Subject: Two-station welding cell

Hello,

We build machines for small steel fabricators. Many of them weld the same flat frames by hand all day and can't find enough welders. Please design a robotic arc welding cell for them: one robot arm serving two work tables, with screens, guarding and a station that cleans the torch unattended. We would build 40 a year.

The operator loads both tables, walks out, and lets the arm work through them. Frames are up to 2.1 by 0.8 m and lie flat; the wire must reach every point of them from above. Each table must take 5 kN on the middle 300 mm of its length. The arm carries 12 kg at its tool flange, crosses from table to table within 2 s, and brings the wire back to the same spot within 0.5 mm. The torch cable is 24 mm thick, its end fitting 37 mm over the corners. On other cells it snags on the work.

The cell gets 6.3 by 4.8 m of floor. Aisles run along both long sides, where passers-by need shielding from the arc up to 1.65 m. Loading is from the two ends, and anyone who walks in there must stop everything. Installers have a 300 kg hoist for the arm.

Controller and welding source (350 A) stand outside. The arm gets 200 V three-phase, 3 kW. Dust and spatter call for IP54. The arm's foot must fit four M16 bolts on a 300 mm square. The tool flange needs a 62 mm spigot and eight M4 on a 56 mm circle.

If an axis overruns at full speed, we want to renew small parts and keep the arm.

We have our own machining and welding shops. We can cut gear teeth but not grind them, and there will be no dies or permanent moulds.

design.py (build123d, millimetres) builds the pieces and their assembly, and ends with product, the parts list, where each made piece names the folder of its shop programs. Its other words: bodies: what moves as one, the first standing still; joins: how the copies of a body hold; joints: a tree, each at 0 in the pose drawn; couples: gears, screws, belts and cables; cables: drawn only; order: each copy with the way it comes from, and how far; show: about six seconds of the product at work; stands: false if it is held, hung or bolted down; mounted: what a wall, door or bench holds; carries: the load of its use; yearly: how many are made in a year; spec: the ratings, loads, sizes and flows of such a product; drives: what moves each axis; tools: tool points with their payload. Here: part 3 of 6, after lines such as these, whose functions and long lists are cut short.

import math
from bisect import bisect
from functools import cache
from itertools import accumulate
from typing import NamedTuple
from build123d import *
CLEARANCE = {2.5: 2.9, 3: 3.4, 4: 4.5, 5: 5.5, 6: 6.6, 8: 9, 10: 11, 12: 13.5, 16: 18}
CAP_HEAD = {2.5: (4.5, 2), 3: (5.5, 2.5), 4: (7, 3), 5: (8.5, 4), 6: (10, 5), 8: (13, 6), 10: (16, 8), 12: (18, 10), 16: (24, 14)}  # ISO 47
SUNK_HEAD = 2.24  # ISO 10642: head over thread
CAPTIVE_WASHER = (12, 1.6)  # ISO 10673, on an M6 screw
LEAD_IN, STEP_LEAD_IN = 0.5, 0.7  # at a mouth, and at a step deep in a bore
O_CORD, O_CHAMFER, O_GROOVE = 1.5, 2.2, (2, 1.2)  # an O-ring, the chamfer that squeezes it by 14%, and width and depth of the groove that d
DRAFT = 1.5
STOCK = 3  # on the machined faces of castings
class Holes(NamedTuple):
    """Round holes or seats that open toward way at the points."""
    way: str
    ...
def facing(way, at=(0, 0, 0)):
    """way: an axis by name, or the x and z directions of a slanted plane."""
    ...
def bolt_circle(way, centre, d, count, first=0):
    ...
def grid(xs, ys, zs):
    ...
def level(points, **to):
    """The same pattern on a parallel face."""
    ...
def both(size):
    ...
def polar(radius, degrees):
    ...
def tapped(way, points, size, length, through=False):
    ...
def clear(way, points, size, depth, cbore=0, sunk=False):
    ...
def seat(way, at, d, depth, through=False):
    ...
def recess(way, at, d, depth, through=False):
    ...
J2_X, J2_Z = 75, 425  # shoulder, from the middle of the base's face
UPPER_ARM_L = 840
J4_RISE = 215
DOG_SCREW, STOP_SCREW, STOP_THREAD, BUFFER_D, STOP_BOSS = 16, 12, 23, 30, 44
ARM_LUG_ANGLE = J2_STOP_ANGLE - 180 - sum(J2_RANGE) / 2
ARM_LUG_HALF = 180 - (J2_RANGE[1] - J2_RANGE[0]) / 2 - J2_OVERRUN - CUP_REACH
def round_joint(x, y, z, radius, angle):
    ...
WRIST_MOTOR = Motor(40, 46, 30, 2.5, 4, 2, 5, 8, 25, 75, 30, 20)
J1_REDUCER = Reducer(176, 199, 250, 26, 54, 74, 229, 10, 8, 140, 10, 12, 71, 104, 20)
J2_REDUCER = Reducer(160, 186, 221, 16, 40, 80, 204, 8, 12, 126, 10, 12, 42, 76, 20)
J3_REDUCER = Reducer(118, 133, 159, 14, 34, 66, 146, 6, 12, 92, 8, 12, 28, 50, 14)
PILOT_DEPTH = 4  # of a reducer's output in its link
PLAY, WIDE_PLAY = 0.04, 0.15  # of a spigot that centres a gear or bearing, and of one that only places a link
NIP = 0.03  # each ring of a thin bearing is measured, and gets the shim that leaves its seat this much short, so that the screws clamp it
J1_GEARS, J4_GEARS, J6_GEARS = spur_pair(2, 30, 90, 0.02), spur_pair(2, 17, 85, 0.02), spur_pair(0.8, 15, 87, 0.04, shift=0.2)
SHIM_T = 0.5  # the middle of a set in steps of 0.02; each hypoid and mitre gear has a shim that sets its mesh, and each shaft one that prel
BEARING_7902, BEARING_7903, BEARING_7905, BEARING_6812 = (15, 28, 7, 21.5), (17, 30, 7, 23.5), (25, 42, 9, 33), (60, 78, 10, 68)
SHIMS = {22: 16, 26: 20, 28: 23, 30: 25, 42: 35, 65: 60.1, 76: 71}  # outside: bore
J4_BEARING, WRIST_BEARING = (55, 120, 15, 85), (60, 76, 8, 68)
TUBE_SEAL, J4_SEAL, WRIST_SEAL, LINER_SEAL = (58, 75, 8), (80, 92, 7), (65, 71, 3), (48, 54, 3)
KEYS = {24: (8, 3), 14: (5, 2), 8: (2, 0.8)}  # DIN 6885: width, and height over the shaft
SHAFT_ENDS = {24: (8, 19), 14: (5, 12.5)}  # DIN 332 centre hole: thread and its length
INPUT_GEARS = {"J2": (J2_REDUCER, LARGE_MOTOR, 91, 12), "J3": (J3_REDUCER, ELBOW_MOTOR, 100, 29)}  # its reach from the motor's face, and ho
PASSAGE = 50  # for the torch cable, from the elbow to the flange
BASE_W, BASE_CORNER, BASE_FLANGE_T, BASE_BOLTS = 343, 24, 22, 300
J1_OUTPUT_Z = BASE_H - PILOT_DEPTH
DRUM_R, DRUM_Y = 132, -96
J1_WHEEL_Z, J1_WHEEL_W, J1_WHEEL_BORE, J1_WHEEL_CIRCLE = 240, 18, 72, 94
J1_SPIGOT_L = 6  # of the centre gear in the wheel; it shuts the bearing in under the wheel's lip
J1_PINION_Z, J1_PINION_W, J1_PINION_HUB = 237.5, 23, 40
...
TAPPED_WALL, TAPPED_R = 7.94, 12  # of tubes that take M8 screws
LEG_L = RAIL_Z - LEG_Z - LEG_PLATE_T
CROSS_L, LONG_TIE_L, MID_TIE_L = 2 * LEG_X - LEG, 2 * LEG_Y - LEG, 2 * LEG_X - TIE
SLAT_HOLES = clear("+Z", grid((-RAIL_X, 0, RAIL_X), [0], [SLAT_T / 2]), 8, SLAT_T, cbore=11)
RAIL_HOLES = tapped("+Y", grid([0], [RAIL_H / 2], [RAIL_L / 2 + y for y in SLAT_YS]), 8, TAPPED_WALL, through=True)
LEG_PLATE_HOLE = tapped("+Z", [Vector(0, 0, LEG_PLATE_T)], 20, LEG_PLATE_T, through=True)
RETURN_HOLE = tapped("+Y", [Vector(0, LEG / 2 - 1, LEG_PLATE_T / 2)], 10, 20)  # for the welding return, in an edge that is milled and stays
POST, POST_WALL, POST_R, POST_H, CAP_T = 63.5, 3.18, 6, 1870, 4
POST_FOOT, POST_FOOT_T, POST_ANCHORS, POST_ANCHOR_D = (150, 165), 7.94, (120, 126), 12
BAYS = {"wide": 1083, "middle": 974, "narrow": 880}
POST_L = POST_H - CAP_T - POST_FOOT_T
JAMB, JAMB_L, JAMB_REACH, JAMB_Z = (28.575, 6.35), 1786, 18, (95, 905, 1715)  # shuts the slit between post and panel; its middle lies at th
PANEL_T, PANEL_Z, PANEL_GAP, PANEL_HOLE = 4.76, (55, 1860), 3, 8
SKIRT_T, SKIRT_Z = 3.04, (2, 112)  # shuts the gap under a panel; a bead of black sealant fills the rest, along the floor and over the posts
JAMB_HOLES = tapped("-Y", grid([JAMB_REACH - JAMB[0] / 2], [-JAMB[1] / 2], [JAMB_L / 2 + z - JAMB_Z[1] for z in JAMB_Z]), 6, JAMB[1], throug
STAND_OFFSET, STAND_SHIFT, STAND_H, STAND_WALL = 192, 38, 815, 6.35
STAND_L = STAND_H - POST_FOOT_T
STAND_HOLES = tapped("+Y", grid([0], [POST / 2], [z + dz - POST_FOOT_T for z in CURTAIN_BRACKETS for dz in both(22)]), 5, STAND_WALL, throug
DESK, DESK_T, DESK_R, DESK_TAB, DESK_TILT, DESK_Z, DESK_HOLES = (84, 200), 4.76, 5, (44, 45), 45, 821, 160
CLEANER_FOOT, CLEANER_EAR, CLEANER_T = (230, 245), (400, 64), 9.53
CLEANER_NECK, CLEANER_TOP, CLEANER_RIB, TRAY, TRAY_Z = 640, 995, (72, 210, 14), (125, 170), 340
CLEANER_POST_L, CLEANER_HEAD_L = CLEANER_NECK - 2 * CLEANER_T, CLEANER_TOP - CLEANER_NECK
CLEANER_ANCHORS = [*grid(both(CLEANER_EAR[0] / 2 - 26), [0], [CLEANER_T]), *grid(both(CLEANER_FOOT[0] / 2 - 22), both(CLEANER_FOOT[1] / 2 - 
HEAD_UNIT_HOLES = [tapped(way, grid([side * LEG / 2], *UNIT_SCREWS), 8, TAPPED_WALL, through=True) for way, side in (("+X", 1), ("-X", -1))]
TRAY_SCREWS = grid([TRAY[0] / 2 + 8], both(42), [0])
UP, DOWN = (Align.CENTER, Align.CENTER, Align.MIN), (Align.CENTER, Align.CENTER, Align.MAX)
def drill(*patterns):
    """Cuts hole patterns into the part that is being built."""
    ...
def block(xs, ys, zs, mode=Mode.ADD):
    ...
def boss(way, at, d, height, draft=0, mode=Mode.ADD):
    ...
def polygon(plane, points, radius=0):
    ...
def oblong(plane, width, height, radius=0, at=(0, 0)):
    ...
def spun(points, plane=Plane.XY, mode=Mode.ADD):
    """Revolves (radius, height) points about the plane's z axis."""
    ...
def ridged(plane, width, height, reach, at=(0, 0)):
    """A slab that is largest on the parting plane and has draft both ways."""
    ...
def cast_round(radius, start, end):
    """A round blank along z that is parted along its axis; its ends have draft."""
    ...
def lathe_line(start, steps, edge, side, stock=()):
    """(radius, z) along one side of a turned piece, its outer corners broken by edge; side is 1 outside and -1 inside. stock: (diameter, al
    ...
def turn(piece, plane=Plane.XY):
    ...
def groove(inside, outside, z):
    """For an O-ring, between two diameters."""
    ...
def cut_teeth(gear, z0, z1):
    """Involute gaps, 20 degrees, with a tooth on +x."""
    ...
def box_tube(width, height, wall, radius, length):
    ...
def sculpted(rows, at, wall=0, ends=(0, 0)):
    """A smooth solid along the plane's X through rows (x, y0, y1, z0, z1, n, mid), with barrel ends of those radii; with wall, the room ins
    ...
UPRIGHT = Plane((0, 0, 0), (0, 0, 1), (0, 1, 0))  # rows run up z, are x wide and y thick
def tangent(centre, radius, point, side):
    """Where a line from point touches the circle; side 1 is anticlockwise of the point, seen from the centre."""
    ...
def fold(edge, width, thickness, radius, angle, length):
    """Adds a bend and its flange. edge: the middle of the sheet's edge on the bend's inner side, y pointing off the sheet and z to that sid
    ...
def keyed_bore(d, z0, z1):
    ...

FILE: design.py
def shoulder_hood_body(inset):
    centre, (x0, y0), (x1, y1) = (J2_X, J2_Z), *HOOD_CUT
    with BuildSketch(Plane.XZ.offset(inset - HOOD_Y)) as side:
        line = [tangent(centre, HOOD_R, HOOD_LINE[0], -1), *HOOD_LINE[:2], (HOOD_LINE[1][0], 250), (J2_X, 250), centre]
        Polygon(*line, align=None)
        with Locations(centre):
            Circle(HOOD_R)
        fillet([v for v in side.vertices() if any(math.dist((v.X, v.Y), p) < 1 for p in HOOD_LINE[:2])], 30)
        if inset:
            offset(amount=-inset)
    with BuildPart() as body:
        extrude(side.sketch, HOOD_Y - DRUM_Y)
        fillet(body.faces().sort_by(Axis.Y)[-1].edges(), HOOD_EDGE - inset)
        split(bisect_by=Plane((x0, y0, 0), z_dir=(y0 - y1, x1 - x0, 0)).offset(inset))
    return body.part


def make_shoulder_hood():
    with BuildPart() as hood:
        add(shoulder_hood_body(0))
        add(shoulder_hood_body(HOOD_WALL), mode=Mode.SUBTRACT)
        hem = [(-250, HOOD_LINE[2][1]), *HOOD_LINE[3:5], (250, HOOD_LINE[5][1]), (250, 200), (-250, 200)]
        extrude(polygon(Plane.XZ, hem), 300, both=True, mode=Mode.SUBTRACT)
        block(*HOOD_GATE, Mode.SUBTRACT)
        (y0, z0), (y1, z1) = HOOD_SEAM
        split(bisect_by=Plane((0, y0, z0), z_dir=(0, z0 - z1, y1 - y0)))
        boss("-Y", (J2_X, 1, J2_Z), 2 * (HOOD_R - HOOD_WALL) - 0.5, 100, mode=Mode.SUBTRACT)
        for at in DRUM_HOOD_HOLES.points:
            boss("+Y", at, HOOD_LUG_D, HOOD_LUG_T)
        drill(clear("-Y", DRUM_HOOD_HOLES.points, 5, HOOD_LUG_T), Holes("+Y", level(DRUM_HOOD_HOLES.points, y=HOOD_Y), 12, 12))
    return hood.part


def make_j1_wheel():
    with BuildPart() as wheel:
        turn(J1_WHEEL)
        cut_teeth(J1_GEARS.wheel, 0, J1_WHEEL_W)
        drill(J1_WHEEL_HOLES)
    return wheel.part


def make_j1_pinion():
    with BuildPart() as pinion:
        turn(J1_PINION)
        cut_teeth(J1_GEARS.pinion, 0, J1_PINION_W)
        block((0, J1_KEYWAY[1]), both(J1_KEYWAY[0] / 2), (0, J1_PINION_L), Mode.SUBTRACT)
    return pinion.part


# ================================================================ upper arm

def shape_outer_side(inset):
    """Cuts the flat band, and the hollow that runs out in it toward both joints."""
    arc = [(y + inset, z) for y, z in ARM_FACET]
    with BuildSketch(Plane.YZ) as outside:
        with BuildLine():
            ThreePointArc(*arc)
            Polyline(arc[0], (-300, arc[0][1]), (-300, arc[2][1]), arc[2])
        make_face()
    extrude(outside.sketch, 300, both=True, mode=Mode.SUBTRACT)
    flute = Edge.make_three_point_arc(*((x, FLUTE_Y - FLUTE_R, z) for x, z in ARM_FLUTE))
    with Locations(facing("+Y", flute.arc_center)):
        Torus(flute.radius, FLUTE_R + inset, mode=Mode.SUBTRACT)


def arm_lug_outline(y, inner, outer):
    corners = [round_joint(0, 0, 0, radius, ARM_LUG_ANGLE + side * ARM_LUG_HALF) for radius, side in ((inner, -1), (outer, -1), (outer, 1), (inner, 1))]
    return polygon(Plane.XZ.offset(-y), [(p.X, p.Z) for p in corners], 3)


@cache
def upper_arm_blank():
    with BuildPart() as blank:
        add(sculpted(ARM_ROWS, UPRIGHT, ends=(SHOULDER_R, HEAD_R)))
        shape_outer_side(0)
        for z, d, face in ((0, SHOULDER_BOSS, SHOULDER_Y), (UPPER_ARM_L, HEAD_BOSS, HEAD_Y)):
            boss("+Y", (0, ARM_FLANGE_Y, z), d, face + STOCK - ARM_FLANGE_Y, DRAFT)
        for x, z in ARM_CLAMPS:
            boss("-Y", (x, ARM_PARTING - 20, z), CLAMP_BOSS + 6, ARM_PARTING - 20 - CLAMP_Y + STOCK, 4)
        for at, d in ARM_PADS:
            boss("+Y", (at.X, ARM_FLANGE_Y + 1, at.Z), d, at.Y + STOCK - ARM_FLANGE_Y - 1.5, 3)
        extrude(arm_lug_outline(ARM_INNER_FACE - 4, *ARM_LUG), ARM_INNER_FACE - 4 - ARM_LUG_Y, taper=DRAFT)
        extrude(arm_lug_outline(ARM_INNER_FACE - 4, SHOULDER_BOSS / 2 - 8, ARM_LUG[0] + 8), ARM_INNER_FACE - 3 - SHOULDER_Y, taper=2 * DRAFT)
    return blank.part


@cache
def upper_arm_core():
    with BuildPart() as core:
        add(sculpted(ARM_ROWS, UPRIGHT, ARM_WALL, (SHOULDER_R, HEAD_R)))
        shape_outer_side(ARM_WALL)
        for z, d in ((0, J2_REDUCER.output), (UPPER_ARM_L, J3_REDUCER.output)):
            boss("+Y", (0, ARM_FLANGE_Y, z), d, 30, -20, Mode.SUBTRACT)
        for x, z in ARM_CLAMPS:
            boss("+Y", (x, CLAMP_Y, z), CLAMP_BOSS, 26, 10, Mode.SUBTRACT)
        boss("+Y", level(ARM_STOP_HOLE.points, y=ARM_FLANGE_Y + 2)[0], STOP_BOSS - 14, 24, -15, Mode.SUBTRACT)
        extrude(arm_lug_outline(ARM_FLANGE_Y + 4, J2_REDUCER.output / 2, ARM_LUG[1] - 4), -20, mode=Mode.SUBTRACT)  # a rib from the lug to the flange
        boss("+X", J2_DRAIN.points[0] - (50, 0, 0), 24, 60, mode=Mode.SUBTRACT)
        for x, z, d in [(0, 0, SHOULDER_HOLE), *((x, z, CORE_HOLE_D) for x, z in CORE_HOLES), (0, UPPER_ARM_L, HEAD_HOLE)]:
            boss("+Y", (x, ARM_PARTING, z), d + 2, 70, 2)
        boss("-Y", (0, ARM_PARTING, UPPER_ARM_L), HEAD_HOLE + 2, 70, 2)
    return core.part


def make_upper_arm():
    with BuildPart() as arm:
        add(upper_arm_blank())
        add(upper_arm_core(), mode=Mode.SUBTRACT)
        for z, d, face in ((0, SHOULDER_BOSS, SHOULDER_Y), (UPPER_ARM_L, HEAD_BOSS, HEAD_Y)):
            boss("+Y", (0, face, z), d + 2, 10, mode=Mode.SUBTRACT)
        for at in ARM_CLAMP_HOLES.points:
            boss("-Y", at, CLAMP_BOSS + 6, 10, mode=Mode.SUBTRACT)
        for at, d in ARM_PADS:
            boss("+Y", at, d, 10, mode=Mode.SUBTRACT)
        drill(SHOULDER_PILOT, SHOULDER_HOLES, HEAD_PILOT, HEAD_HOLES, ARM_CLAMP_HOLES)
        drill(*CAP_SEATS, J2_DRAIN, J3_DRAIN, ARM_STOP_HOLE, ARM_EARTH_HOLE, *ARM_ZEROS)
    return arm.part


# ================================================================ elbow

J4_LINE = facing("+X", (0, 0, J4_RISE))


@cache
def elbow_blank():
    with BuildPart() as blank:
        add(sculpted(CHIN_ROWS, UPRIGHT))
        boss("+Y", (0, 0, 0), 2 * BARREL_R + 4, 80, -10, Mode.SUBTRACT)
        boss("+Y", (CHIN_TIP[0], 0, CHIN_TIP[1]), 36, 80, -10, Mode.SUBTRACT)
        with BuildPart() as head:
            rear, front = GEAR_REAR - 2 * STOCK, GEAR_FRONT + 2 * STOCK
            spun([(0, rear), (GEAR_HEAD_R, rear), (GEAR_HEAD_R, GEAR_CREASE), (GEAR_NOSE_R - 1.5, front), (0, front)], J4_LINE)
            fillet(head.edges().filter_by_position(Axis.X, GEAR_CREASE, GEAR_CREASE), 30)
            add(ridged(Plane.XZ, front - rear - 1, 3 * GEAR_HEAD_R, GEAR_HEAD_R + 1, ((front + rear) / 2, J4_RISE)), mode=Mode.INTERSECT)
        with BuildSketch(Plane.XZ) as side:
            with BuildLine():
                Polyline(*NECK_LINE)
                ThreePointArc(NECK_LINE[-1], (0, -BARREL_R), NECK_LINE[0])
            make_face()
            fillet(side.vertices().filter_by_position(Axis.Y, PAD_Z, PAD_Z + 10).sort_by(Axis.X)[0], 8)
        extrude(side.sketch, -BARREL_Y, taper=DRAFT)
        boss("+Y", (0, 0, 0), J3_LAND_D, STOCK, 10)
        extrude(polygon(Plane.XZ, BUMP, 12), -J4_MOTOR_AT[1] - STOCK, taper=DRAFT)
        extrude(oblong(CHIN_PAD_FOOT, *CHIN_PAD, 3, (-CHIN_PAD[0] / 2, 0)), CHIN_PAD_L, taper=DRAFT)
        stop = ELBOW_STOP_HOLE.points[0]
        boss("-Y", (stop.X, BARREL_Y + 1, stop.Z), ELBOW_STOP_BOSS, BARREL_Y + 1 - stop.Y + STOCK, 5)
    return blank.part

@cache
def elbow_cores():
    with BuildPart() as barrel:
        shroud, pilot, motor = (h.d / 2 - STOCK for h in (BARREL_SHROUD, BARREL_PILOT, BARREL_MOTOR_PILOT))
        spun([(0, BARREL_Y - 25), (shroud - 2, BARREL_Y - 25), (shroud, BARREL_Y), (shroud, J3_CASE_Y - STOCK), (pilot, J3_CASE_Y - STOCK), (pilot, -J3_WEB), (motor, -J3_WEB), (motor, 0), (motor - 2, 28), (0, 28)], facing("+Y"))
    with BuildPart() as gears:
        mouth, belly, throat = J4_CHAMBER_D / 2, J4_BELLY_D / 2, J4_THROAT / 2 - STOCK
        spun([(0, GEAR_REAR - 46), (mouth, GEAR_REAR - 42), (mouth, GEAR_REAR + 18), (belly, GEAR_REAR + 28), (belly, GEAR_CREASE - 4), (mouth, J4_CHAMBER_X - 6), (mouth - 4, J4_CHAMBER_X),
              (throat, J4_CHAMBER_X), (throat, GEAR_FRONT + 38), (0, GEAR_FRONT + 40)], J4_LINE)
        boss("+X", (GEAR_REAR - 12, COUNTER_Y, COUNTER_Z), J4_LOBE_D, J4_WHEEL_X - 4 - GEAR_REAR + 12)
    with BuildPart() as chin:
        extrude(polygon(Plane.XZ.offset(-CHIN_ROOM_Y[1]), CHIN_ROOM, 10), CHIN_ROOM_Y[1] - CHIN_ROOM_Y[0])
        extrude(polygon(Plane.XZ, CHIN_MOUTH, 6), -J4_MOTOR_AT[1])
    return barrel.part, gears.part, chin.part


def elbow_land():
    """What the face mill sweeps behind the gear housing, seen along +x as (y, z)."""
    with BuildSketch(facing("+X", (GEAR_REAR, 0, 0))) as land:
        with Locations((0, FACE_LOW)):
            Rectangle(400, 300, align=(Align.CENTER, Align.MIN))
        SlotCenterPoint((FACE_LOBE[0] + 70, FACE_LOBE[1]), FACE_LOBE, FACE_MILL)
    return land.sketch


def make_elbow_housing():
    with BuildPart() as elbow:
        add(elbow_blank())
        add(elbow_cores(), mode=Mode.SUBTRACT)
        extrude(elbow_land(), -20, mode=Mode.SUBTRACT)
        boss("+X", (GEAR_FRONT, 0, J4_RISE), 2 * GEAR_HEAD_R, 10, mode=Mode.SUBTRACT)
        boss("+Y", (0, 0, 0), J3_LAND_D + 4, 10, mode=Mode.SUBTRACT)
        block((100, 300), (J4_MOTOR_AT[1], J4_MOTOR_AT[1] + 10), (0, 300), Mode.SUBTRACT)
        block((-100, 84), (BARREL_Y - 1, 1), (PAD_Z, PAD_Z + 10), Mode.SUBTRACT)
        boss("-Y", ELBOW_STOP_HOLE.points[0], CLAMP_BOSS + 6, 10, mode=Mode.SUBTRACT)
        drill(BARREL_SHROUD, BARREL_PILOT, BARREL_MOTOR_PILOT, BARREL_MOTOR_HOLES, BARREL_CASE_HOLES, PAD_HOLES, CHIN_CLAMP_HOLE, ELBOW_CLAMP_HOLE, J3_FILL)
        drill(J4_SEAT, J4_THROAT_BORE, J4_SEAT_HOLES, COUNTER_POCKET, COUNTER_SEAT, COUNTER_RELIEF, BACK_HOLES, BACK_DOWELS)
        drill(J4_PINION_SEAT, J4_MOTOR_BORE, J4_MOTOR_HOLES, J4_HOOD_HOLES, ELBOW_STOP_HOLE, *ELBOW_ZEROS)
    return elbow.part


def back_plate_outline():
    with BuildSketch() as outline:
        with Locations((0, J4_RISE)):
            Circle(BACK_PLATE_R)
        with Locations((COUNTER_Y, COUNTER_Z)):
            Circle(BACK_LOBE_R)
        offset(amount=20)
        offset(amount=-20)  # rounds the two inside corners
    return facing("+X", (GEAR_REAR, 0, 0)) * outline.sketch


def make_back_plate():
    with BuildPart() as plate:
        extrude(back_plate_outline(), -BACK_PLATE_T)
        drill(PLATE_TUBE_BORE, PLATE_SEAT, PLATE_RELIEF, PLATE_HOLES, PLATE_DOWELS, PLATE_TUBE_HOLES, PLATE_SPLICE_HOLES, J4_PORTS)
    return plate.part


def make_j4_hood():
    face = J4_MOTOR_AT[1]
    with BuildPart() as hood:
        for inset, mode in ((0, Mode.ADD), (HOOD_WALL, Mode.SUBTRACT)):
            with BuildSketch(Plane.XZ.offset(-face)) as outline:
                add(polygon(Plane.XY, J4_HOOD, 14))
                if inset:
                    offset(amount=-inset)
            with BuildPart(mode=mode) as body:
                extrude(outline.sketch, inset - J4_HOOD_L, taper=1)
                fillet(body.faces().sort_by(Axis.Y)[-1].edges(), 9 - inset)
        for at in J4_HOOD_HOLES.points:
            boss("+Y", at, 21, HOOD_LUG_T)
        drill(clear("-Y", J4_HOOD_HOLES.points, 4, HOOD_LUG_T), Holes("+Y", level(J4_HOOD_HOLES.points, y=face + J4_HOOD_L), 9, 10))
        width, length = J4_HOOD_SLOT
        extrude(oblong(facing("+X", (J4_HOOD[0][0] - 1, face, J4_MOTOR_AT[2])), 2 * length, width, width / 3), 3 * HOOD_WALL, mode=Mode.SUBTRACT)
    return hood.part


def make_j4_wheel():
    with BuildPart() as wheel:
        turn(J4_WHEEL)
        cut_teeth(J4_GEARS.wheel, J4_WHEEL_X, J4_WHEEL_X + J4_WHEEL_W)
        drill(J4_WHEEL_HOLES)
    return wheel.part


def make_countershaft():
    with BuildPart() as shaft:
        turn(COUNTERSHAFT)
        cut_teeth(J4_GEARS.pinion, *J4_TEETH)
        drill(COUNTER_PIN_HOLE)
    return shaft.part


def make_seal_ring():
    with BuildPart() as ring:
        turn(SEAL_RING)
        drill(SEAL_RING_HOLES)
    return ring.part


def make_eccentric_ring():
    with BuildPart() as ring:
        turn(ECCENTRIC_RING)
        drill(ECCENTRIC_BORE, ECCENTRIC_TAPS, ECCENTRIC_HOLES, SPANNER_HOLES)
    return ring.part


def make_j4_motor_flange():
    with BuildPart() as flange:
        turn(J4_FLANGE)
        drill(J4_FLANGE_HOLES)
    return flange.part


def make_spacer():
    with BuildPart() as spacer:
        turn(SPACER)
    return spacer.part


BRACKET_EDGE = BRACKET_TAB_Y + BRACKET_T + BRACKET_R  # where the tab's bend begins


def feeder_bracket_outline():
    (x0, x1), (y0, y1), tab = BRACKET_X, BRACKET_Y, BRACKET_X[0] + BRACKET_TAB
    with BuildSketch() as outline:
        Polygon((x0, BRACKET_EDGE), (tab, BRACKET_EDGE), (tab, BRACKET_EDGE + 6), (tab + 7, BRACKET_EDGE + 6), (tab + 7, y0), (x1, y0), (x1, y1), (x0, y1), align=None)
        fillet([v for v in outline.vertices() if v.Y in (y0, y1)], 8)
        fillet([v for v in outline.vertices() if abs(v.Y - BRACKET_EDGE - 6) < 0.01], 3)
        for points, d in ((PAD_HOLES.points, CLEARANCE[8]), (FEEDER_POINTS, CLEARANCE[6]), ([Vector(*FEEDER_INLET)], FEEDER_INLET_D)):
            with Locations(*((p.X, p.Y) for p in points)):
                Circle(d / 2, mode=Mode.SUBTRACT)
    return outline.sketch


def make_feeder_bracket():
    middle = BRACKET_X[0] + BRACKET_TAB / 2
    with BuildPart() as bracket:
        extrude(feeder_bracket_outline(), BRACKET_T)
        fold(Plane((middle, BRACKET_EDGE, 0), (1, 0, 0), (0, 0, -1)), BRACKET_TAB, BRACKET_T, BRACKET_R, 90, BRACKET_DROP - BRACKET_R)
        drill(Holes("-Y", [Vector(middle, BRACKET_TAB_Y, -TAB_HOLE_Z)], TAB_HOLE_D, BRACKET_T))
    return bracket.part


# ================================================================ forearm

def forearm_joint(end):
    """The socket at a section's front, as machined."""
    block(both(100), both(100), (end + JOINT_SPIGOT_L, end + 20), Mode.SUBTRACT)
    drill(seat("+Z", (0, 0, end + JOINT_SPIGOT_L), JOINT_SPIGOT + WIDE_PLAY, JOINT_SPIGOT_L))


@cache
def forearm_root_blank():
    outer, neck, end = FOREARM_D / 2, J4_SEAL[0] / 2 + STOCK, ROOT_END + JOINT_SPIGOT_L + STOCK
    with BuildPart() as blank:
        for radius, rear in ((neck, ROOT_NECK.start), (outer, ROOT_NECK_END)):
            add(cast_round(radius, rear - STOCK, end))
    return blank.part


@cache
def forearm_root_core():
    room, rear, front = FOREARM_D / 2 - FOREARM_WALL, PASSAGE / 2 - STOCK, JOINT_BORE / 2
    with BuildPart() as core:
        spun([(0, ROOT_FACE - 50), (rear, ROOT_FACE - 49), (rear, ROOT_NECK_END + 8), (room - 8, ROOT_NECK_END + 14), (room, ROOT_NECK_END + 22), (room, ROOT_END - JOINT_THICK - 8),
              (room - 8, ROOT_END - JOINT_THICK), (front, ROOT_END - JOINT_THICK), (front, ROOT_END + 49), (0, ROOT_END + 50)])
    return core.part


def make_forearm_root():
    with BuildPart() as root:
        add(forearm_root_blank())
        add(forearm_root_core(), mode=Mode.SUBTRACT)
        neck = lathe_line(ROOT_NECK.start, ROOT_NECK.outside, LEAD_IN, 1)[:-3]
        spun([(0, neck[0][1]), *neck, (FOREARM_D, ROOT_NECK_END), (FOREARM_D, 0), (0, 0)], mode=Mode.SUBTRACT)
        drill(Holes("-Z", [Vector(0, 0, ROOT_NECK.start)], PASSAGE, ROOT_NECK.inside[0][1] - ROOT_NECK.start, lead=LEAD_IN))
        forearm_joint(ROOT_END)
        drill(ROOT_HOLES, ROOT_JOINT_HOLES, ROOT_DOWEL, ROOT_ZERO)
    return root.part


@cache
def forearm_tube_blank():
    outer, end = FOREARM_D / 2, TUBE_END + JOINT_SPIGOT_L + STOCK
    with BuildPart() as blank:
        add(cast_round(outer, ROOT_END - STOCK, end))
    return blank.part


@cache
def forearm_tube_core():
    room, bore, rear, front = FOREARM_D / 2 - FOREARM_WALL, JOINT_BORE / 2, ROOT_END + JOINT_THIN + JOINT_SEAT_STOCK, TUBE_END - JOINT_THICK + JOINT_SPIGOT_L
    with BuildPart() as core:
        spun([(0, ROOT_END - 50), (bore, ROOT_END - 49), (bore, rear), (room - 3, rear), (room, rear + 3), (room, front - 3), (room - 3, front), (bore, front), (bore, TUBE_END + 49), (0, TUBE_END + 50)])
    return core.part


def joint_spigot(plane, start):
    """A section's rear, as machined: the spigot, and behind it the screws' seat."""
    spigot = JOINT_SPIGOT / 2
    spun([(0, start), (spigot - LEAD_IN, start), (spigot, start + LEAD_IN), (spigot, start + JOINT_SEAM), (FOREARM_D, start + JOINT_SEAM), (FOREARM_D, start - 20), (0, start - 20)], plane, Mode.SUBTRACT)
    with Locations(plane.offset(start + JOINT_THIN)):
        Cylinder(JOINT_SEAT / 2, JOINT_SEAT_W, align=UP, mode=Mode.SUBTRACT)


def make_forearm_tube():
    with BuildPart() as tube:
        add(forearm_tube_blank())
        add(forearm_tube_core(), mode=Mode.SUBTRACT)
        joint_spigot(Plane.XY, ROOT_END)
        forearm_joint(TUBE_END)
        drill(TUBE_REAR_HOLES, TUBE_ACCESS_HOLES, TUBE_FRONT_HOLES, TUBE_REAR_DOWEL, TUBE_FRONT_DOWEL)
    return tube.part


@cache
def wrist_base_blank():
    rear, front, side = TUBE_END - STOCK - 1.5, WRIST_FACE + STOCK + 1.5, SIDE_Y - STOCK
    with BuildPart() as blank:
        with BuildSketch(facing("+X", (rear, 0, 0))) as section:
            Circle(FOREARM_D / 2)
            Polygon((side - 1.5, 0), (side, -SIDE_H / 2), (-20, -SIDE_H / 2 - 1), (-20, SIDE_H / 2 + 1), (side, SIDE_H / 2), align=None)
        extrude(section.sketch, front - rear)
        with BuildPart() as flange:
            width = WRIST_FLANGE_Y[1] - WRIST_FLANGE_Y[0]
            extrude(oblong(facing("+X", (front, 0, 0)), width + 4, SIDE_H, WRIST_FLANGE_R, (sum(WRIST_FLANGE_Y) / 2 - 2, 0)), -40)
            add(ridged(Plane.XY, 60, width + 2, SIDE_H, (WRIST_FACE - WRIST_FLANGE_T - STOCK - 1.5 + 30, sum(WRIST_FLANGE_Y) / 2)), mode=Mode.INTERSECT)
        add(ridged(Plane.XY, front - rear, 400, FOREARM_D, ((front + rear) / 2, 0)), mode=Mode.INTERSECT)
    return blank.part


@cache
def wrist_base_core():
    room, bore, rear, outer = WRIST_BASE_BORE / 2, JOINT_BORE / 2, TUBE_END + JOINT_THIN + JOINT_SEAT_STOCK, FOREARM_D / 2
    with BuildPart() as core:
        spun([(0, SCOOP[0][0]), (outer - 2, SCOOP[0][0]), (outer + 8, SCOOP[0][0] + 10), (outer + 8, SCOOP[3][0] - 3), (0, SCOOP[3][0] - 1)], facing("+X"))
        extrude(polygon(Plane.XY, SCOOP), FOREARM_D, both=True, mode=Mode.INTERSECT)
        spun([(0, TUBE_END - 50), (bore, TUBE_END - 49), (bore, rear), (room - 2, rear), (room, rear + 2), (room, SCOOP[3][0] - 6), (0, SCOOP[3][0] - 4)], facing("+X"))
    return core.part


def make_wrist_base():
    with BuildPart() as base:
        add(wrist_base_blank())
        add(wrist_base_core(), mode=Mode.SUBTRACT)
        joint_spigot(facing("+X"), TUBE_END)
        block((WRIST_FACE, WRIST_FACE + 10), both(150), both(100), Mode.SUBTRACT)
        block((TUBE_END, WRIST_FACE - WRIST_FLANGE_T), (-150, SIDE_Y), both(100), Mode.SUBTRACT)
        drill(WRIST_BASE_REAR_HOLES, WRIST_BASE_DOWEL, WRIST_MOTOR_PILOTS, WRIST_MOTOR_HOLES, WRIST_BASE_ARM_HOLES, WRIST_WINDOW_HOLE, STRAP_HOLES, WRIST_SPLICE_HOLES, LEAD_CLAMP_HOLE)
    return base.part


def make_wrist_hood():
    (x0, x1), rim = WRIST_HOOD_X, SIDE_Y - 0.3
    with BuildPart() as hood:
        for inset, mode in ((0, Mode.ADD), (HOOD_WALL, Mode.SUBTRACT)):
            plan = [(x0, -30), (x0, -84), (x0 + 52, WRIST_HOOD_Y), (x1 - 120, WRIST_HOOD_Y), (x1 + 30, WRIST_HOOD_Y + 6), (x1 + 30, -30)]
            with BuildSketch() as outline:
                add(polygon(Plane.XY, plan))
                fillet([v for v in outline.vertices() if v.Y < -80 and v.X < x1], 30)
                if inset:
                    offset(amount=-inset)
            with BuildPart(mode=mode) as body:
                extrude(outline.sketch, SIDE_H / 2 - inset, both=True)
                fillet([e for e in body.edges().filter_by(Plane.XY) if e.center().Y < -31 and e.center().X < x1 + 20], 14 - inset)
        block((x0 - 10, x1), (WRIST_HOOD_Y - 10, rim), both(SIDE_H), Mode.INTERSECT)
        for way, side in (("+Z", 1), ("-Z", -1)):
            drill(clear(way, [Vector(*WRIST_HOOD_SCREW, side * SIDE_H / 2)], 3, HOOD_WALL + 1))
    return hood.part


STRAP_SPAN = SIDE_H - 2 * HOOD_WALL
STRAP_FLAT = STRAP_SPAN - 2 * (STRAP_T + STRAP_R)
STRAP_TAPS = [tapped(way, [Vector(0, side * STRAP_SPAN / 2, SIDE_Y - WRIST_HOOD_SCREW[1])], 3, STRAP_T, through=True) for way, side in (("+Y", 1), ("-Y", -1))]


def make_hood_strap():
    with BuildPart() as strap:
        extrude(oblong(Plane.XY, STRAP_W, STRAP_FLAT), STRAP_T)
        for side in (1, -1):
            fold(Plane((0, side * STRAP_FLAT / 2, STRAP_T), (side, 0, 0), (0, 0, 1)), STRAP_W, STRAP_T, STRAP_R, 90, STRAP_L - STRAP_T - STRAP_R)
        drill(clear("+Z", [Vector(0, p.Z, STRAP_T) for p in STRAP_HOLES.points], 4, STRAP_T), *STRAP_TAPS)
    return strap.part


# ================================================================ wrist

def wrist_arm_side():
    with BuildSketch(Plane.XZ) as side:
        low, high = ((ARM_ROOT + ARM_ROOT_T, z) for z in both(SIDE_H / 2))
        Polygon((ARM_ROOT, low[1]), low, tangent((0, 0), WRIST_R, low, 1), tangent((0, 0), WRIST_R, high, -1), high, (ARM_ROOT, high[1]), align=None)
        Circle(WRIST_R)
    return side.sketch


def wrist_arm_root():
    return oblong(facing("+X", (ARM_ROOT, 0, 0)), WRIST_FLANGE_Y[1] - WRIST_FLANGE_Y[0], SIDE_H, WRIST_FLANGE_R, (sum(WRIST_FLANGE_Y) / 2, 0))


def make_wrist_arm():
    with BuildPart() as arm:
        extrude(Pos(0, ARM_INNER, 0) * wrist_arm_side(), ARM_INNER - ARM_OUTER)
        extrude(wrist_arm_root(), ARM_ROOT_T)
        drill(J5_SEAT, J5_RETAINER_HOLES, J5_CHAMBER, COVER_HOLES, ARM_ROOT_HOLES, SLEEVE_SEATS, REAR_SEATS, FRONT_SEATS, PINION_BORES, J5_DRAIN, WRIST_ARM_ZERO)
    return arm.part


def wrist_cover_outline():
    with BuildSketch(Plane.XZ.offset(-ARM_OUTER)) as outline:
        with Locations((-COVER_TAIL / 2, 0)):
            SlotCenterToCenter(COVER_TAIL, 2 * WRIST_R)
    return outline.sketch


def make_wrist_cover():
    with BuildPart() as cover:
        extrude(wrist_cover_outline(), COVER_T)
        chamfer(cover.faces().sort_by(Axis.Y)[0].edges(), COVER_EDGE)
        boss("+Y", (0, ARM_OUTER, 0), WRIST_CHAMBER, COVER_SPIGOT)
        chamfer(cover.faces().sort_by(Axis.Y)[-1].edges(), LEAD_IN)
        drill(COVER_SEAT, COVER_RELIEF, COVER_SCREW_HOLES, J5_FILL)
    return cover.part


CHEEK_STEPS = [(WRIST_SEAL[0], ARM_INNER - NIP), (WRIST_BEARING[0], TRUNNION_END), (HOUSING_NOSE[0], NOSE_Y)]  # diameter, end


@cache
def wrist_housing_blank():
    outer, inner = CHEEK_Y[0] - STOCK, CHEEK_Y[1]
    with BuildPart() as blank:
        with BuildSketch(Plane.XZ.offset(-inner)) as side:
            low, high = ((CHEEK_END + 2, z) for z in both(CHEEK_TIP))
            Polygon(tangent((0, 0), CHEEK_R, low, -1), low, high, tangent((0, 0), CHEEK_R, high, 1), align=None)
            Circle(CHEEK_R)
        extrude(side.sketch, inner - outer)
        add(ridged(Plane.XY, 2 * CHEEK_END, inner - outer - 0.2, CHEEK_R + 1, (0, (inner + outer) / 2)), mode=Mode.INTERSECT)
        add(Plane((0, 0, 0), (0, 0, 1), (0, -1, 0)) * cast_round(CHEEK_R + 1, 1.5 - CHEEK_Y[0], STOCK - NOSE_Y - 1))
        with BuildPart() as ring:
            add(Plane((0, 0, 0), (0, 0, 1), (1, 0, 0)) * cast_round(WRIST_R, HOUSING_X[0], HOUSING_X[1] + STOCK - 1))
            fillet([e for e in ring.edges() if e.center().X < HOUSING_X[0] + 1 and e.geom_type != GeomType.LINE], 5)
    return blank.part


def make_wrist_housing():
    with BuildPart() as housing:
        add(wrist_housing_blank())
        steps = lathe_line(-CHEEK_Y[0], [(200, -CHEEK_Y[0]), *((d, -y) for d, y in CHEEK_STEPS)], LEAD_IN, 1)[4:]
        spun([(100, -CHEEK_Y[0]), *steps, (0, -NOSE_Y), (0, 100), (100, 100)], facing("-Y"), Mode.SUBTRACT)
        block((HOUSING_X[1], 100), both(100), both(100), Mode.SUBTRACT)
        drill(CROSS_SEAT, CROSS_BORE, J5_RING_HOLES, J5_RING_DOWELS, SHAFT_MOUTH, SHAFT_SEAT, SHAFT_BORE, J6_SEAT, J6_CHAMBER, J6_SEAL_SEAT, J6_THROAT, J6_RETAINER_HOLES, *J6_PORTS, *HOUSING_ZEROS)
    return housing.part


def make_pinion_sleeve():
    with BuildPart() as sleeve:
        turn(SLEEVE)
    return sleeve.part


def make_retainer():
    with BuildPart() as retainer:
        turn(RETAINER)
        drill(RETAINER_HOLES)
    return retainer.part


def make_cross_shaft():
    with BuildPart() as shaft:
        turn(CROSS_SHAFT)
        drill(MITRE_PIN_HOLE, CROSS_HOLES)
    return shaft.part


def wheel_shim_outline(bore, outside, *patterns):
    with BuildSketch() as outline:
        Circle(outside / 2)
        Circle(bore / 2 + 0.2, mode=Mode.SUBTRACT)
        for h in patterns:
            with Locations(*((p.X, p.Y) for p in h.points)):
                Circle(max(h.d, CLEARANCE.get(h.d, 0)) / 2, mode=Mode.SUBTRACT)
    return outline.sketch


def j5_shim_outline():
    return wheel_shim_outline(HOUSING_NOSE[0], WRIST_SEAL[0], J5_WEB_HOLES, J5_WEB_DOWELS)

def j6_shim_outline():
    return wheel_shim_outline(CROSS_PILOT, CROSS_FLANGE[0], J6_WEB_HOLES)


def make_j5_wheel_shim():
    return plate(j5_shim_outline(), SHIM_T)


def make_j6_wheel_shim():
    return plate(j6_shim_outline(), SHIM_T)


def make_j6_shaft():
    with BuildPart() as shaft:
        turn(J6_SHAFT)
        cut_teeth(J6_GEARS.pinion, *J6_TEETH)
        drill(MITRE_PIN_HOLE)
    return shaft.part


def make_shaft_spacer():
    with BuildPart() as spacer:
        turn(SHAFT_SPACER)
    return spacer.part


def make_j6_wheel():
    with BuildPart() as wheel:
        turn(J6_WHEEL)
        cut_teeth(J6_GEARS.wheel, J6_WHEEL_X, J6_WHEEL_X + J6_WHEEL_W)
        drill(J6_WHEEL_HOLES)
    return wheel.part


def make_tool_flange():
    with BuildPart() as flange:
        turn(TOOL_FLANGE)
        drill(FLANGE_REAR_HOLES, TOOL_HOLES, TOOL_DOWEL)
    return flange.part


def make_cable_liner():
    with BuildPart() as liner:
        turn(LINER)
    return liner.part


# ================================================================ torch

def make_torch_mount():
    with BuildPart() as mount:
        turn(TORCH_MOUNT)
        drill(MOUNT_HOLES, MOUNT_DOWEL, *MOUNT_SIDE_HOLES, MOUNT_ZERO)
    return mount.part


def make_torch_body():
    with BuildPart() as body:
        turn(TORCH_BODY)
        drill(*BODY_HOLES, BODY_KEY_HOLE)
    return body.part


def make_neck_holder():
    with BuildPart() as holder:
        turn(NECK_HOLDER)
        groove(NECK_D, NECK_D + 2 * O_GROOVE[1], HOLDER_GROOVE)
        drill(HOLDER_HOLES, HOLDER_KEY_HOLE, HOLDER_THREAD)
    return holder.part


NECK_WAY = Vector(polar(1, NECK_ANGLE)[0], 0, -polar(1, NECK_ANGLE)[1])
NECK_THREAD = (10, 1, 12)  # M10 x 1, for the tip holder


def on_neck(distance):
    return Plane(Vector(NECK_KNEE, 0, 0) + NECK_WAY * distance, (0, 1, 0), NECK_WAY)


def neck_tube(start, end, outside, inside):
    with BuildPart() as bent:
        with BuildLine() as path:
            FilletPolyline((start, 0, 0), (NECK_KNEE, 0, 0), on_neck(end).origin, radius=NECK_R)
        with BuildSketch(facing("+X", (start, 0, 0))):
            Circle(outside / 2)
            Circle(inside / 2, mode=Mode.SUBTRACT)
        sweep(path=path.line)
    return bent.part


def make_neck_core():
    with BuildPart() as core:
        add(neck_tube(NECK_FLANGE_END - 1, NECK_LEG, NECK_CORE, NECK_BORE))
        turn(NECK_FLANGE, facing("+X"))
        drill(NECK_FLANGE_HOLES)
        with BuildSketch(Plane.YZ.offset(HOLDER_END)), Locations((0, NECK_CIRCLE / 2)):  # the spigot centres the neck, so the key's hole is a radial slot
            SlotOverall(NECK_KEY[0] + 1, NECK_KEY[0] + 0.01, rotation=90)
        extrude(amount=NECK_FLANGE_HOLES.depth, mode=Mode.SUBTRACT)
        with Locations(on_neck(NECK_LEG)):
            Cylinder(NECK_THREAD[0] / 2, NECK_THREAD[2], align=DOWN, mode=Mode.SUBTRACT)
    return core.part


def make_neck_insulator():
    with BuildPart() as insulator:
        add(neck_tube(JACKET_START - 1, NECK_LEG, NECK_SLEEVE, NECK_CORE))
        turn(NECK_BOOT, facing("+X"))
        drill(Holes("+X", level(NECK_FLANGE_HOLES.points, x=BOOT_RING), CAP_HEAD[4][0] + 0.6, BOOT_RING - NECK_FLANGE_END))
    return insulator.part


def make_torch_neck():
    return neck_tube(JACKET_START, BUSH_AT + BUSH_L, NECK_D, NECK_SLEEVE)


def make_nozzle_bush():
    with BuildPart() as bush:
        turn(NOZZLE_BUSH)
    return bush.part


def make_nozzle():
    with BuildPart() as nozzle:
        turn(NOZZLE)
        drill(NOZZLE_THREAD)
    return nozzle.part


# ================================================================ pedestal, tables, screens and stands

def plate(outline, thickness, *holes):
    with BuildPart() as piece:
        extrude(outline, thickness)
        drill(*holes)
    return piece.part


def tube(width, height, wall, radius, length, *holes):
    with BuildPart() as piece:
        box_tube(width, height, wall, radius, length)
        drill(*holes)
    return piece.part


def pedestal_foot_outline():
    with BuildSketch() as outline:
        Rectangle(FOOT_W, FOOT_W)
        chamfer(outline.vertices(), FOOT_CORNER)
    return outline.sketch


def make_pedestal_foot():
    with BuildPart() as foot:
        extrude(pedestal_foot_outline(), FOOT_T)
        chamfer(foot.edges().filter_by(Plane.XY), EDGE_BREAK)
        drill(FOOT_ANCHORS, FOOT_JACK_HOLES)
    return foot.part


def column_windows():
    return [oblong(facing("+X", (COLUMN_W / 2, 0, z)), *WINDOW, 9) for z in WINDOW_Z]


def make_column():
    with BuildPart() as column:
        box_tube(COLUMN_W, COLUMN_W, COLUMN_WALL, COLUMN_R, COLUMN_L)
        for window in column_windows():
            extrude(window, -COLUMN_WALL, mode=Mode.SUBTRACT)
        drill(COLUMN_PORT, COLUMN_SIDE_HOLES, COLUMN_FRONT_HOLES)
    return column.part


def pedestal_top_outline():
    return oblong(Plane.XY, BASE_W, BASE_W, BASE_CORNER)


def make_pedestal_top():
    return plate(pedestal_top_outline(), TOP_T, TOP_HOLES, TOP_DOWELS)


def rib_outline(length, height, tip):
    return polygon(Plane.XY, [(0, 0), (length, 0), (length, tip), (tip, height), (0, height)])


def make_gusset():
    return plate(rib_outline(GUSSET_L, GUSSET_H, GUSSET_TIP), GUSSET_T)


def slat_outline():
    return oblong(Plane.XY, SLAT_L, SLAT_W)


def make_slat():
    with BuildPart() as slat:
        extrude(slat_outline(), SLAT_T / 2, both=True)
        chamfer(slat.edges().filter_by(Plane.XY), EDGE_BREAK)
        drill(SLAT_HOLES)
    return slat.part


def end_slat_outline():
    with BuildSketch() as outline:
        Rectangle(SLAT_L, SLAT_W)
        fillet(outline.vertices().group_by(Axis.Y)[0], SLAT_CORNER)
    return outline.sketch


def make_end_slat():
    with BuildPart() as slat:
        extrude(end_slat_outline(), SLAT_T / 2, both=True)
        chamfer(slat.edges().filter_by(Plane.XY), EDGE_BREAK)
        drill(SLAT_HOLES)
    return slat.part


def make_table_rail():  # its top is masked in coating, so that the slats lie on bare steel
    return tube(RAIL_W, RAIL_H, TAPPED_WALL, TAPPED_R, RAIL_L, RAIL_HOLES)


def make_table_leg():
    return tube(LEG, LEG, FRAME_WALL, FRAME_R, LEG_L)


def make_cross_tie():
    return tube(RAIL_W, RAIL_H, FRAME_WALL, FRAME_R, CROSS_L)


def make_long_tie():
    return tube(TIE, TIE, POST_WALL, POST_R, LONG_TIE_L)


def make_middle_tie():
    return tube(TIE, TIE, POST_WALL, POST_R, MID_TIE_L)


def tube_end_outline():
    return oblong(Plane.XY, LEG, LEG, FRAME_R)


def make_leg_plate():
    with BuildPart() as piece:
        extrude(tube_end_outline(), LEG_PLATE_T)
        block(both(LEG), (RETURN_HOLE.points[0].Y, LEG), (0, LEG_PLATE_T), Mode.SUBTRACT)
        drill(LEG_PLATE_HOLE, RETURN_HOLE)
    return piece.part


def make_post():
    return tube(POST, POST, POST_WALL, POST_R, POST_L)


def post_foot_outline():
    with BuildSketch() as outline:
        RectangleRounded(*POST_FOOT, 6)
        with GridLocations(*POST_ANCHORS, 2, 2):
            Circle(POST_ANCHOR_D / 2, mode=Mode.SUBTRACT)
    return outline.sketch


def make_post_foot():
    return plate(post_foot_outline(), POST_FOOT_T)


def make_jamb():
    return plate(oblong(Plane.XY, *JAMB), JAMB_L, JAMB_HOLES)


def panel_outline(bay):
    return oblong(Plane.XY, BAYS[bay] - POST - 2 * PANEL_GAP, PANEL_Z[1] - PANEL_Z[0], 6, (0, sum(PANEL_Z) / 2))


def panel_holes(bay):
    return Holes("+Z", grid(both((BAYS[bay] - POST) / 2 - JAMB_REACH), JAMB_Z, [PANEL_T]), PANEL_HOLE, PANEL_T, through=True)


def make_wide_panel():
    return plate(panel_outline("wide"), PANEL_T, panel_holes("wide"))


def make_middle_panel():
    return plate(panel_outline("middle"), PANEL_T, panel_holes("middle"))


def make_narrow_panel():
    return plate(panel_outline("narrow"), PANEL_T, panel_holes("narrow"))


def skirt_outline(bay):
    """Its lower corners are cut out over the posts' feet."""
    low, high = SKIRT_Z
    half, foot, step = (BAYS[bay] - POST) / 2 - PANEL_GAP, (BAYS[bay] - POST_FOOT[0]) / 2 - low, POST_FOOT_T + low
    return polygon(Plane.XY, [(-foot, low), (foot, low), (foot, step), (half, step), (half, high), (-half, high), (-half, step), (-foot, step)])


def skirt_holes(bay):
    return Holes("+Z", grid(both((BAYS[bay] - POST) / 2 - JAMB_REACH), JAMB_Z[:1], [SKIRT_T]), PANEL_HOLE, SKIRT_T, through=True)


def make_wide_skirt():
    return plate(skirt_outline("wide"), SKIRT_T, skirt_holes("wide"))


def make_middle_skirt():
    return plate(skirt_outline("middle"), SKIRT_T, skirt_holes("middle"))


def make_narrow_skirt():
    return plate(skirt_outline("narrow"), SKIRT_T, skirt_holes("narrow"))


def make_curtain_column():
    return tube(POST, POST, STAND_WALL, FRAME_R, STAND_L, STAND_HOLES)


def desk_outline():
    with BuildSketch() as outline:
        RectangleRounded(*DESK, 8)
        with GridLocations(0, DESK_HOLES, 1, 2):
            Circle(CLEARANCE[4] / 2, mode=Mode.SUBTRACT)
    return outline.sketch


def make_button_desk():
    with BuildPart() as desk:
        extrude(desk_outline(), DESK_T)
        fold(Plane((DESK[0] / 2, 0, 0), (0, 1, 0), (0, 0, -1)), DESK_TAB[0], DESK_T, DESK_R, 90 - DESK_TILT, DESK_TAB[1])
    return desk.part


def cleaner_foot_outline():
    with BuildSketch() as outline:
        Rectangle(*CLEANER_FOOT)
        Rectangle(*CLEANER_EAR)
        fillet(outline.vertices(), 8)
        with Locations(*((p.X, p.Y) for p in CLEANER_ANCHORS)):
            Circle(POST_ANCHOR_D / 2, mode=Mode.SUBTRACT)
    return outline.sketch


def make_cleaner_foot():
    return plate(cleaner_foot_outline(), CLEANER_T)


def make_cleaner_post():
    return tube(POST, POST, POST_WALL, POST_R, CLEANER_POST_L)


def make_cleaner_rib():
    return plate(rib_outline(*CLEANER_RIB), CLEANER_T)


def head_plate_outline():
    with BuildSketch() as outline:
        add(tube_end_outline())
        Circle(6, mode=Mode.SUBTRACT)  # vent
    return outline.sketch


def make_head_plate():
    return plate(head_plate_outline(), CLEANER_T)


def make_cleaner_head():
    return tube(LEG, LEG, TAPPED_WALL, TAPPED_R, CLEANER_HEAD_L, *HEAD_UNIT_HOLES)


def tray_outline():
    with BuildSketch() as outline:
        add(oblong(Plane.XY, *TRAY, 8, (TRAY[0] / 2, 0)))
        with Locations(*((p.X, p.Y) for p in TRAY_SCREWS)):
            Circle(CLEARANCE[8] / 2, mode=Mode.SUBTRACT)
    return outline.sketch


def make_tray():
    return plate(tray_outline(), CLEANER_T)


# ================================================================ bought parts

def hexagon(z, across, height, mode=Mode.ADD):
    with BuildSketch(Plane.XY.offset(z)) as outline:
        RegularPolygon(across / 2, 6, major_radius=False)
    extrude(outline.sketch, height, mode=mode)


@cache
def make_screw(standard, size, length):
    r, tip_ = size / 2, min(0.12 * size, 0.6)
    head, key = CAP_HEAD[size]
    shank = [(0, -length), (r - tip_, -length), (r, tip_ - length)]
    line, top, key = {
        "ISO4762": ([(r, 0), (head / 2, 0), (head / 2, 0.9 * size), (0.45 * head, size)], size, key),
        "ISO10642": ([(r, r - SUNK_HEAD * r), (SUNK_HEAD * r, 0)], 0, 0.65 * size),
        "ISO7380": ([(r, 0), (0.95 * size, 0), (0.86 * size, 0.22 * size), (0.4 * size, 0.55 * size)], 0.55 * size, 0.62 * size),
        "captive": ([(r, -CAPTIVE_WASHER[1]), (CAPTIVE_WASHER[0] / 2, -CAPTIVE_WASHER[1]), (CAPTIVE_WASHER[0] / 2, 0), (head / 2, 0), (head / 2, 0.9 * size), (0.45 * head, size)], size, key),
        "ISO4026": ([(r, 0)], 0, size / 2),
        "plug": ([(r, 0)], 0, size / 2),
        "flanged": ([(r, 0), (1.5 * size, 0), (1.5 * size, 0.2 * size), (0.9 * size, 0.3 * size), (0.5 * size, 0.7 * size)], 0.7 * size, 0.66 * size)}[standard]
    with BuildPart() as screw:
        spun([*shank, *line, (0, top)])
        hexagon(top, key, -0.45 * size, Mode.SUBTRACT)
    return screw.part


def make_ring(bore, outside, width):
    with BuildPart() as ring:
        Cylinder(outside / 2, width, align=UP)
        if bore:
            Cylinder(bore / 2, width, align=UP, mode=Mode.SUBTRACT)
    return ring.part


def make_inner_ring(bearing):
    return make_ring(bearing[0], bearing[3], bearing[2])


def make_outer_ring(bearing):
    return make_ring(bearing[3] + 0.1, bearing[1], bearing[2])


def make_roller_ring(bearing, outer, circle=0):
    """A ring of a rolling bearing; its rollers or balls are drawn as the inner ring's ridge."""
    bore, outside, width, pitch = bearing
    race, roller, back = pitch / 2 + 0.05 * outer, width / 5, outside / 2 if outer else bore / 2
    with BuildPart() as ring:
        spun([(back, 0), (race, 0), (race, width / 2 - roller), (race + roller, width / 2), (race, width / 2 + roller), (race, width), (back, width)])
        if circle:
            drill(clear("-Z", bolt_circle("+Z", (0, 0, 0), circle, 8, 22.5), 5, width))
    return ring.part


def make_shim(outside):
    return make_ring(SHIMS[outside], outside - 0.1, SHIM_T)


def make_buffer():
    with BuildPart() as buffer:
        turn(Turned(0, [(BUFFER_D, STOP_SCREW)], [(CAP_HEAD[STOP_SCREW][0] - 0.4, STOP_SCREW)]))
    return buffer.part


def make_lip_seal(bore, outside, width):
    with BuildPart() as seal:
        lip, case = bore / 2, outside / 2
        spun([(case, 0), (case, width), (lip + 0.8, width), (lip - 0.4, width / 3), (lip + 0.6, width / 4), (lip + 1.2, 0.7 * width), (case - 0.8, 0.7 * width), (case - 0.8, 0)])
    return seal.part


def make_o_ring(bore):
    with BuildPart() as ring:
        Torus((bore + O_CORD) / 2, O_CORD / 2)
    return ring.part


def make_spring_pin(d, length):
    """A slit tube that the hole squeezes shut; drawn 0.1 over the hole, of its 0.4."""
    with BuildPart() as pin:
        turn(Turned(0, [(d + 0.1, length)], [(0.6 * d, length)], 0.2))
        block((0, d), both(0.05 * d), (0, length), Mode.SUBTRACT)
    return pin.part


def make_dowel(d, length):
    with BuildPart() as dowel:
        turn(Turned(0, [(d, length)], edge=0.4))
    return dowel.part


def make_diamond_pin(d, length, shank):
    """Its round shank, r6, is pressed in. The head, g6, bears on two lands, at +y and -y, and is relieved along x."""
    land = d / 3
    with BuildPart() as pin:
        turn(Turned(0, [(d + 0.02, shank), (0.6 * d, shank + 0.5), (d - 0.01, length)], edge=0.3))
        for side in (1, -1):
            flanks = [(land / 2, d / 2), (0.4 * d, 0), (land / 2, -d / 2), (land / 2, -d), (d, -d), (d, d), (land / 2, d)]
            extrude(polygon(Plane.XY.offset(shank), [(side * x, y) for x, y in flanks]), length, mode=Mode.SUBTRACT)
    return pin.part


def motor_section(m, z):
    """A square body, its corners cut back to let a key reach the flange's screws."""
    with BuildSketch(Plane.XY.offset(z)) as section:
        Rectangle(m.flange, m.flange)
        chamfer(section.vertices(), (m.flange / math.sqrt(2) - m.circle / 2 + 0.6 * CAP_HEAD[m.screw][0]) * math.sqrt(2))
    return section.sketch


def motor_bore(m):
    return m.circle - 1.2 * CAP_HEAD[m.screw][0] - 6


def motor_screws(m):
    return bolt_circle("+Z", (0, 0, -m.plate), m.circle, m.ears, 45)


def motor_bearings(m):
    """Bore, outside and width, and where the two stand."""
    width = round(m.shaft / 2)
    return (m.shaft + 4, 2 * m.shaft + 4, width), (-width - 1, -m.stator)


def make_motor_frame(m):
    (_, housing, width), _ = motor_bearings(m)
    with BuildPart() as frame:
        extrude(oblong(Plane.XY, m.flange, m.flange, m.flange / 14), -m.plate)
        extrude(motor_section(m, 0), -m.stator)
        boss("+Z", (0, 0, 0), m.pilot, m.spigot)
        spun([(0, m.spigot), (m.shaft / 2 + 2.2, m.spigot), (m.shaft / 2 + 2.2, -1), (housing / 2, -1), (housing / 2, -width - 1), (motor_bore(m) / 2, -width - 1),
              (motor_bore(m) / 2, width - m.stator), (housing / 2, width - m.stator), (housing / 2, -m.stator), (0, -m.stator)], mode=Mode.SUBTRACT)
        drill(clear("-Z", motor_screws(m), m.screw, m.plate))
    return frame.part


def make_motor_stator(m):
    width, bore = motor_bearings(m)[0][2], motor_bore(m) / 2
    top, bottom, head, gap = -width - 3, width + 2 - m.stator, m.stator / 9, 0.62 * bore
    with BuildPart() as stator:
        spun([(gap + 1, top), (bore - 2, top), (bore - 2, top - head), (bore, top - head), (bore, bottom + head), (bore - 2, bottom + head), (bore - 2, bottom), (gap + 1, bottom),
              (gap + 1, bottom + head), (gap, bottom + head), (gap, top - head), (gap + 1, top - head)])
    return stator.part


def make_motor_rotor(m):
    (journal, _, width), _ = motor_bearings(m)
    drum, head, disc = 1.24 * motor_bore(m) / 2 - 1, m.stator / 9, -m.stator - m.brake / 4
    with BuildPart() as rotor:
        turn(Turned(-m.stator - m.brake - m.encoder / 2, [(m.flange / 2, -m.stator - m.brake - m.encoder / 2 + 1), (m.shaft, disc - 2), (0.7 * m.flange, disc), (journal - 0.04, width - m.stator),
                    (journal + 2, width + 2 + head - m.stator), (drum, -width - 3 - head), (journal + 2, -width - 1), (journal - 0.04, SHAFT_SHOULDER), (m.shaft, m.reach)], edge=0.3))
        block((0, m.shaft / 2 + KEYS[m.shaft][1]), both(KEYS[m.shaft][0] / 2), (SHAFT_SHOULDER + 3, m.reach - 2))
        drill(*shaft_end(m))
    return rotor.part


def shaft_end(m):
    return [tapped("+Z", [Vector(0, 0, m.reach)], *SHAFT_ENDS[m.shaft])] if m.shaft in SHAFT_ENDS else []


def make_motor_brake(m):
    disc = -m.stator - m.brake / 4
    with BuildPart() as brake:
        extrude(motor_section(m, -m.stator), -m.brake)
        spun([(0, -m.stator), (0.3 * m.flange, -m.stator), (0.3 * m.flange, disc + 0.2), (0.36 * m.flange, disc + 0.2), (0.36 * m.flange, disc - 2.2), (m.shaft / 2 + 1, disc - 2.2),
              (m.shaft / 2 + 1, -m.stator - m.brake), (0, -m.stator - m.brake)], mode=Mode.SUBTRACT)
        if m is not WRIST_MOTOR:
            boss("-X", motor_sockets(m)[0] + (m.flange / 8, 0, 0), m.flange / 4, m.flange / 8)  # keyed socket for power and brake
    return brake.part


def make_motor_encoder(m):
    top, r = -m.stator - m.brake, 0.37 * m.flange
    with BuildPart() as cap:
        spun([(r, top), (r, top - 0.7 * m.encoder), (0.8 * r, top - m.encoder), (0, top - m.encoder), (0, top - m.encoder + 2), (0.75 * r, top - m.encoder + 2), (r - 2, top - 0.65 * m.encoder), (r - 2, top)])
        if m is not WRIST_MOTOR:
            boss("-X", motor_sockets(m)[1] + (m.flange / 8 + 1.5, 0, 0), m.encoder / 2, m.flange / 8 + 1.5)  # keyed socket
    return cap.part


def motor_sockets(m):
    return Vector(-m.flange / 2 - m.flange / 8, 0, -m.stator - m.brake / 2), Vector(-0.37 * m.flange - m.flange / 8, 0, -m.stator - m.brake - 0.36 * m.encoder)


def reducer_holes(r):
    """Of the case, and of the output. The waist's reducer is bolted from the output's side, the others from the motor's."""
    case, output = (bolt_circle("+Z", (0, 0, 0), d, n, first) for d, n, first in ((r.case_circle, r.case_count, 180 / r.case_count), (r.output_circle, r.output_count, 15 * (r is J1_REDUCER))))
    thick = r.flange_to - r.flange_from
    if r is J1_REDUCER:
        return clear("+Z", level(case, z=r.flange_to), r.case_screw, thick), tapped("-Z", output, r.output_screw, 20)
    return tapped("+Z", level(case, z=r.flange_to), r.case_screw, thick, through=True), clear("+Z", level(output, z=r.length), r.output_screw, r.length, cbore=r.output_screw + 4)


def make_reducer_case(r):
    race, discs = r.output / 2 + 0.05, (r.length / 2 - 12, r.length / 2 + 12)
    with BuildPart() as case:
        turn(Turned(PILOT_DEPTH + 1, [(r.body, r.flange_from), (r.flange, r.flange_to), (r.body, r.length)], [(2 * race, discs[0]), (2 * race + 8, discs[1]), (2 * race, r.length)]))
        drill(reducer_holes(r)[0])
    return case.part


J1_INPUT_D, J1_INPUT_Z, J1_INPUT_BORE = 108, 60, 64


def make_reducer_output(r):
    discs = (r.length / 2 - 11.95, r.length / 2 + 11.95)
    with BuildPart() as output:
        turn(Turned(0, [(r.output, discs[0]), (r.output + 8, discs[1]), (r.output, r.length)]))
        if r is J1_REDUCER:
            drill(recess("+Z", (0, 0, r.length), r.bore, r.length), recess("+Z", (0, 0, r.length), J1_INPUT_D + 0.1, r.length - J1_INPUT_Z + 0.05),
                  recess("+Z", (0, 0, J1_INPUT_Z + 6.05), J1_INPUT_D + 6.1, 6.1))
        else:
            drill(recess("+Z", (0, 0, r.length), r.bore + 0.1, r.length))
        drill(Holes("+Z", bolt_circle("+Z", (0, 0, r.length), r.window_circle, 3, -90), r.window, r.length))
        drill(reducer_holes(r)[1])
    return output.part


J1_INPUT_HOLES = tapped("+Z", level(J1_WHEEL_HOLES.points, z=J1_WHEEL_Z - J1_OUTPUT_Z), 6, 11)


def make_j1_input():
    top = J1_WHEEL_Z - J1_OUTPUT_Z
    end = top + J1_SPIGOT_L
    with BuildPart() as sleeve:
        turn(Turned(J1_INPUT_Z, [(J1_INPUT_D + 6, J1_INPUT_Z + 6), (J1_INPUT_D, top), (BEARING_6812[1] - 0.03, end)], [(J1_INPUT_BORE, end - 1), (J1_WHEEL_BORE, end)]))
        drill(J1_INPUT_HOLES)
    return sleeve.part


def draw_bolt_hole(joint):
    _, m, reach, sunk = INPUT_GEARS[joint]
    return clear("+Z", [Vector(0, 0, reach)], SHAFT_ENDS[m.shaft][0], reach - m.reach, cbore=sunk)


def make_input_gear(joint):
    """Keyed to the motor's shaft, and drawn against its shoulder."""
    r, m, reach, _ = INPUT_GEARS[joint]
    with BuildPart() as gear:
        turn(Turned(SHAFT_SHOULDER, [(r.bore, reach)]))
        keyed_bore(m.shaft, SHAFT_SHOULDER, m.reach + 1)
        drill(draw_bolt_hole(joint))
    return gear.part


J4_PINION_START, J4_PINION_COLLAR = SHAFT_SHOULDER - J4_FLANGE_T, J4_FLANGE_SPIGOT + 2 * BEARING_7905[2]  # from the housing's land
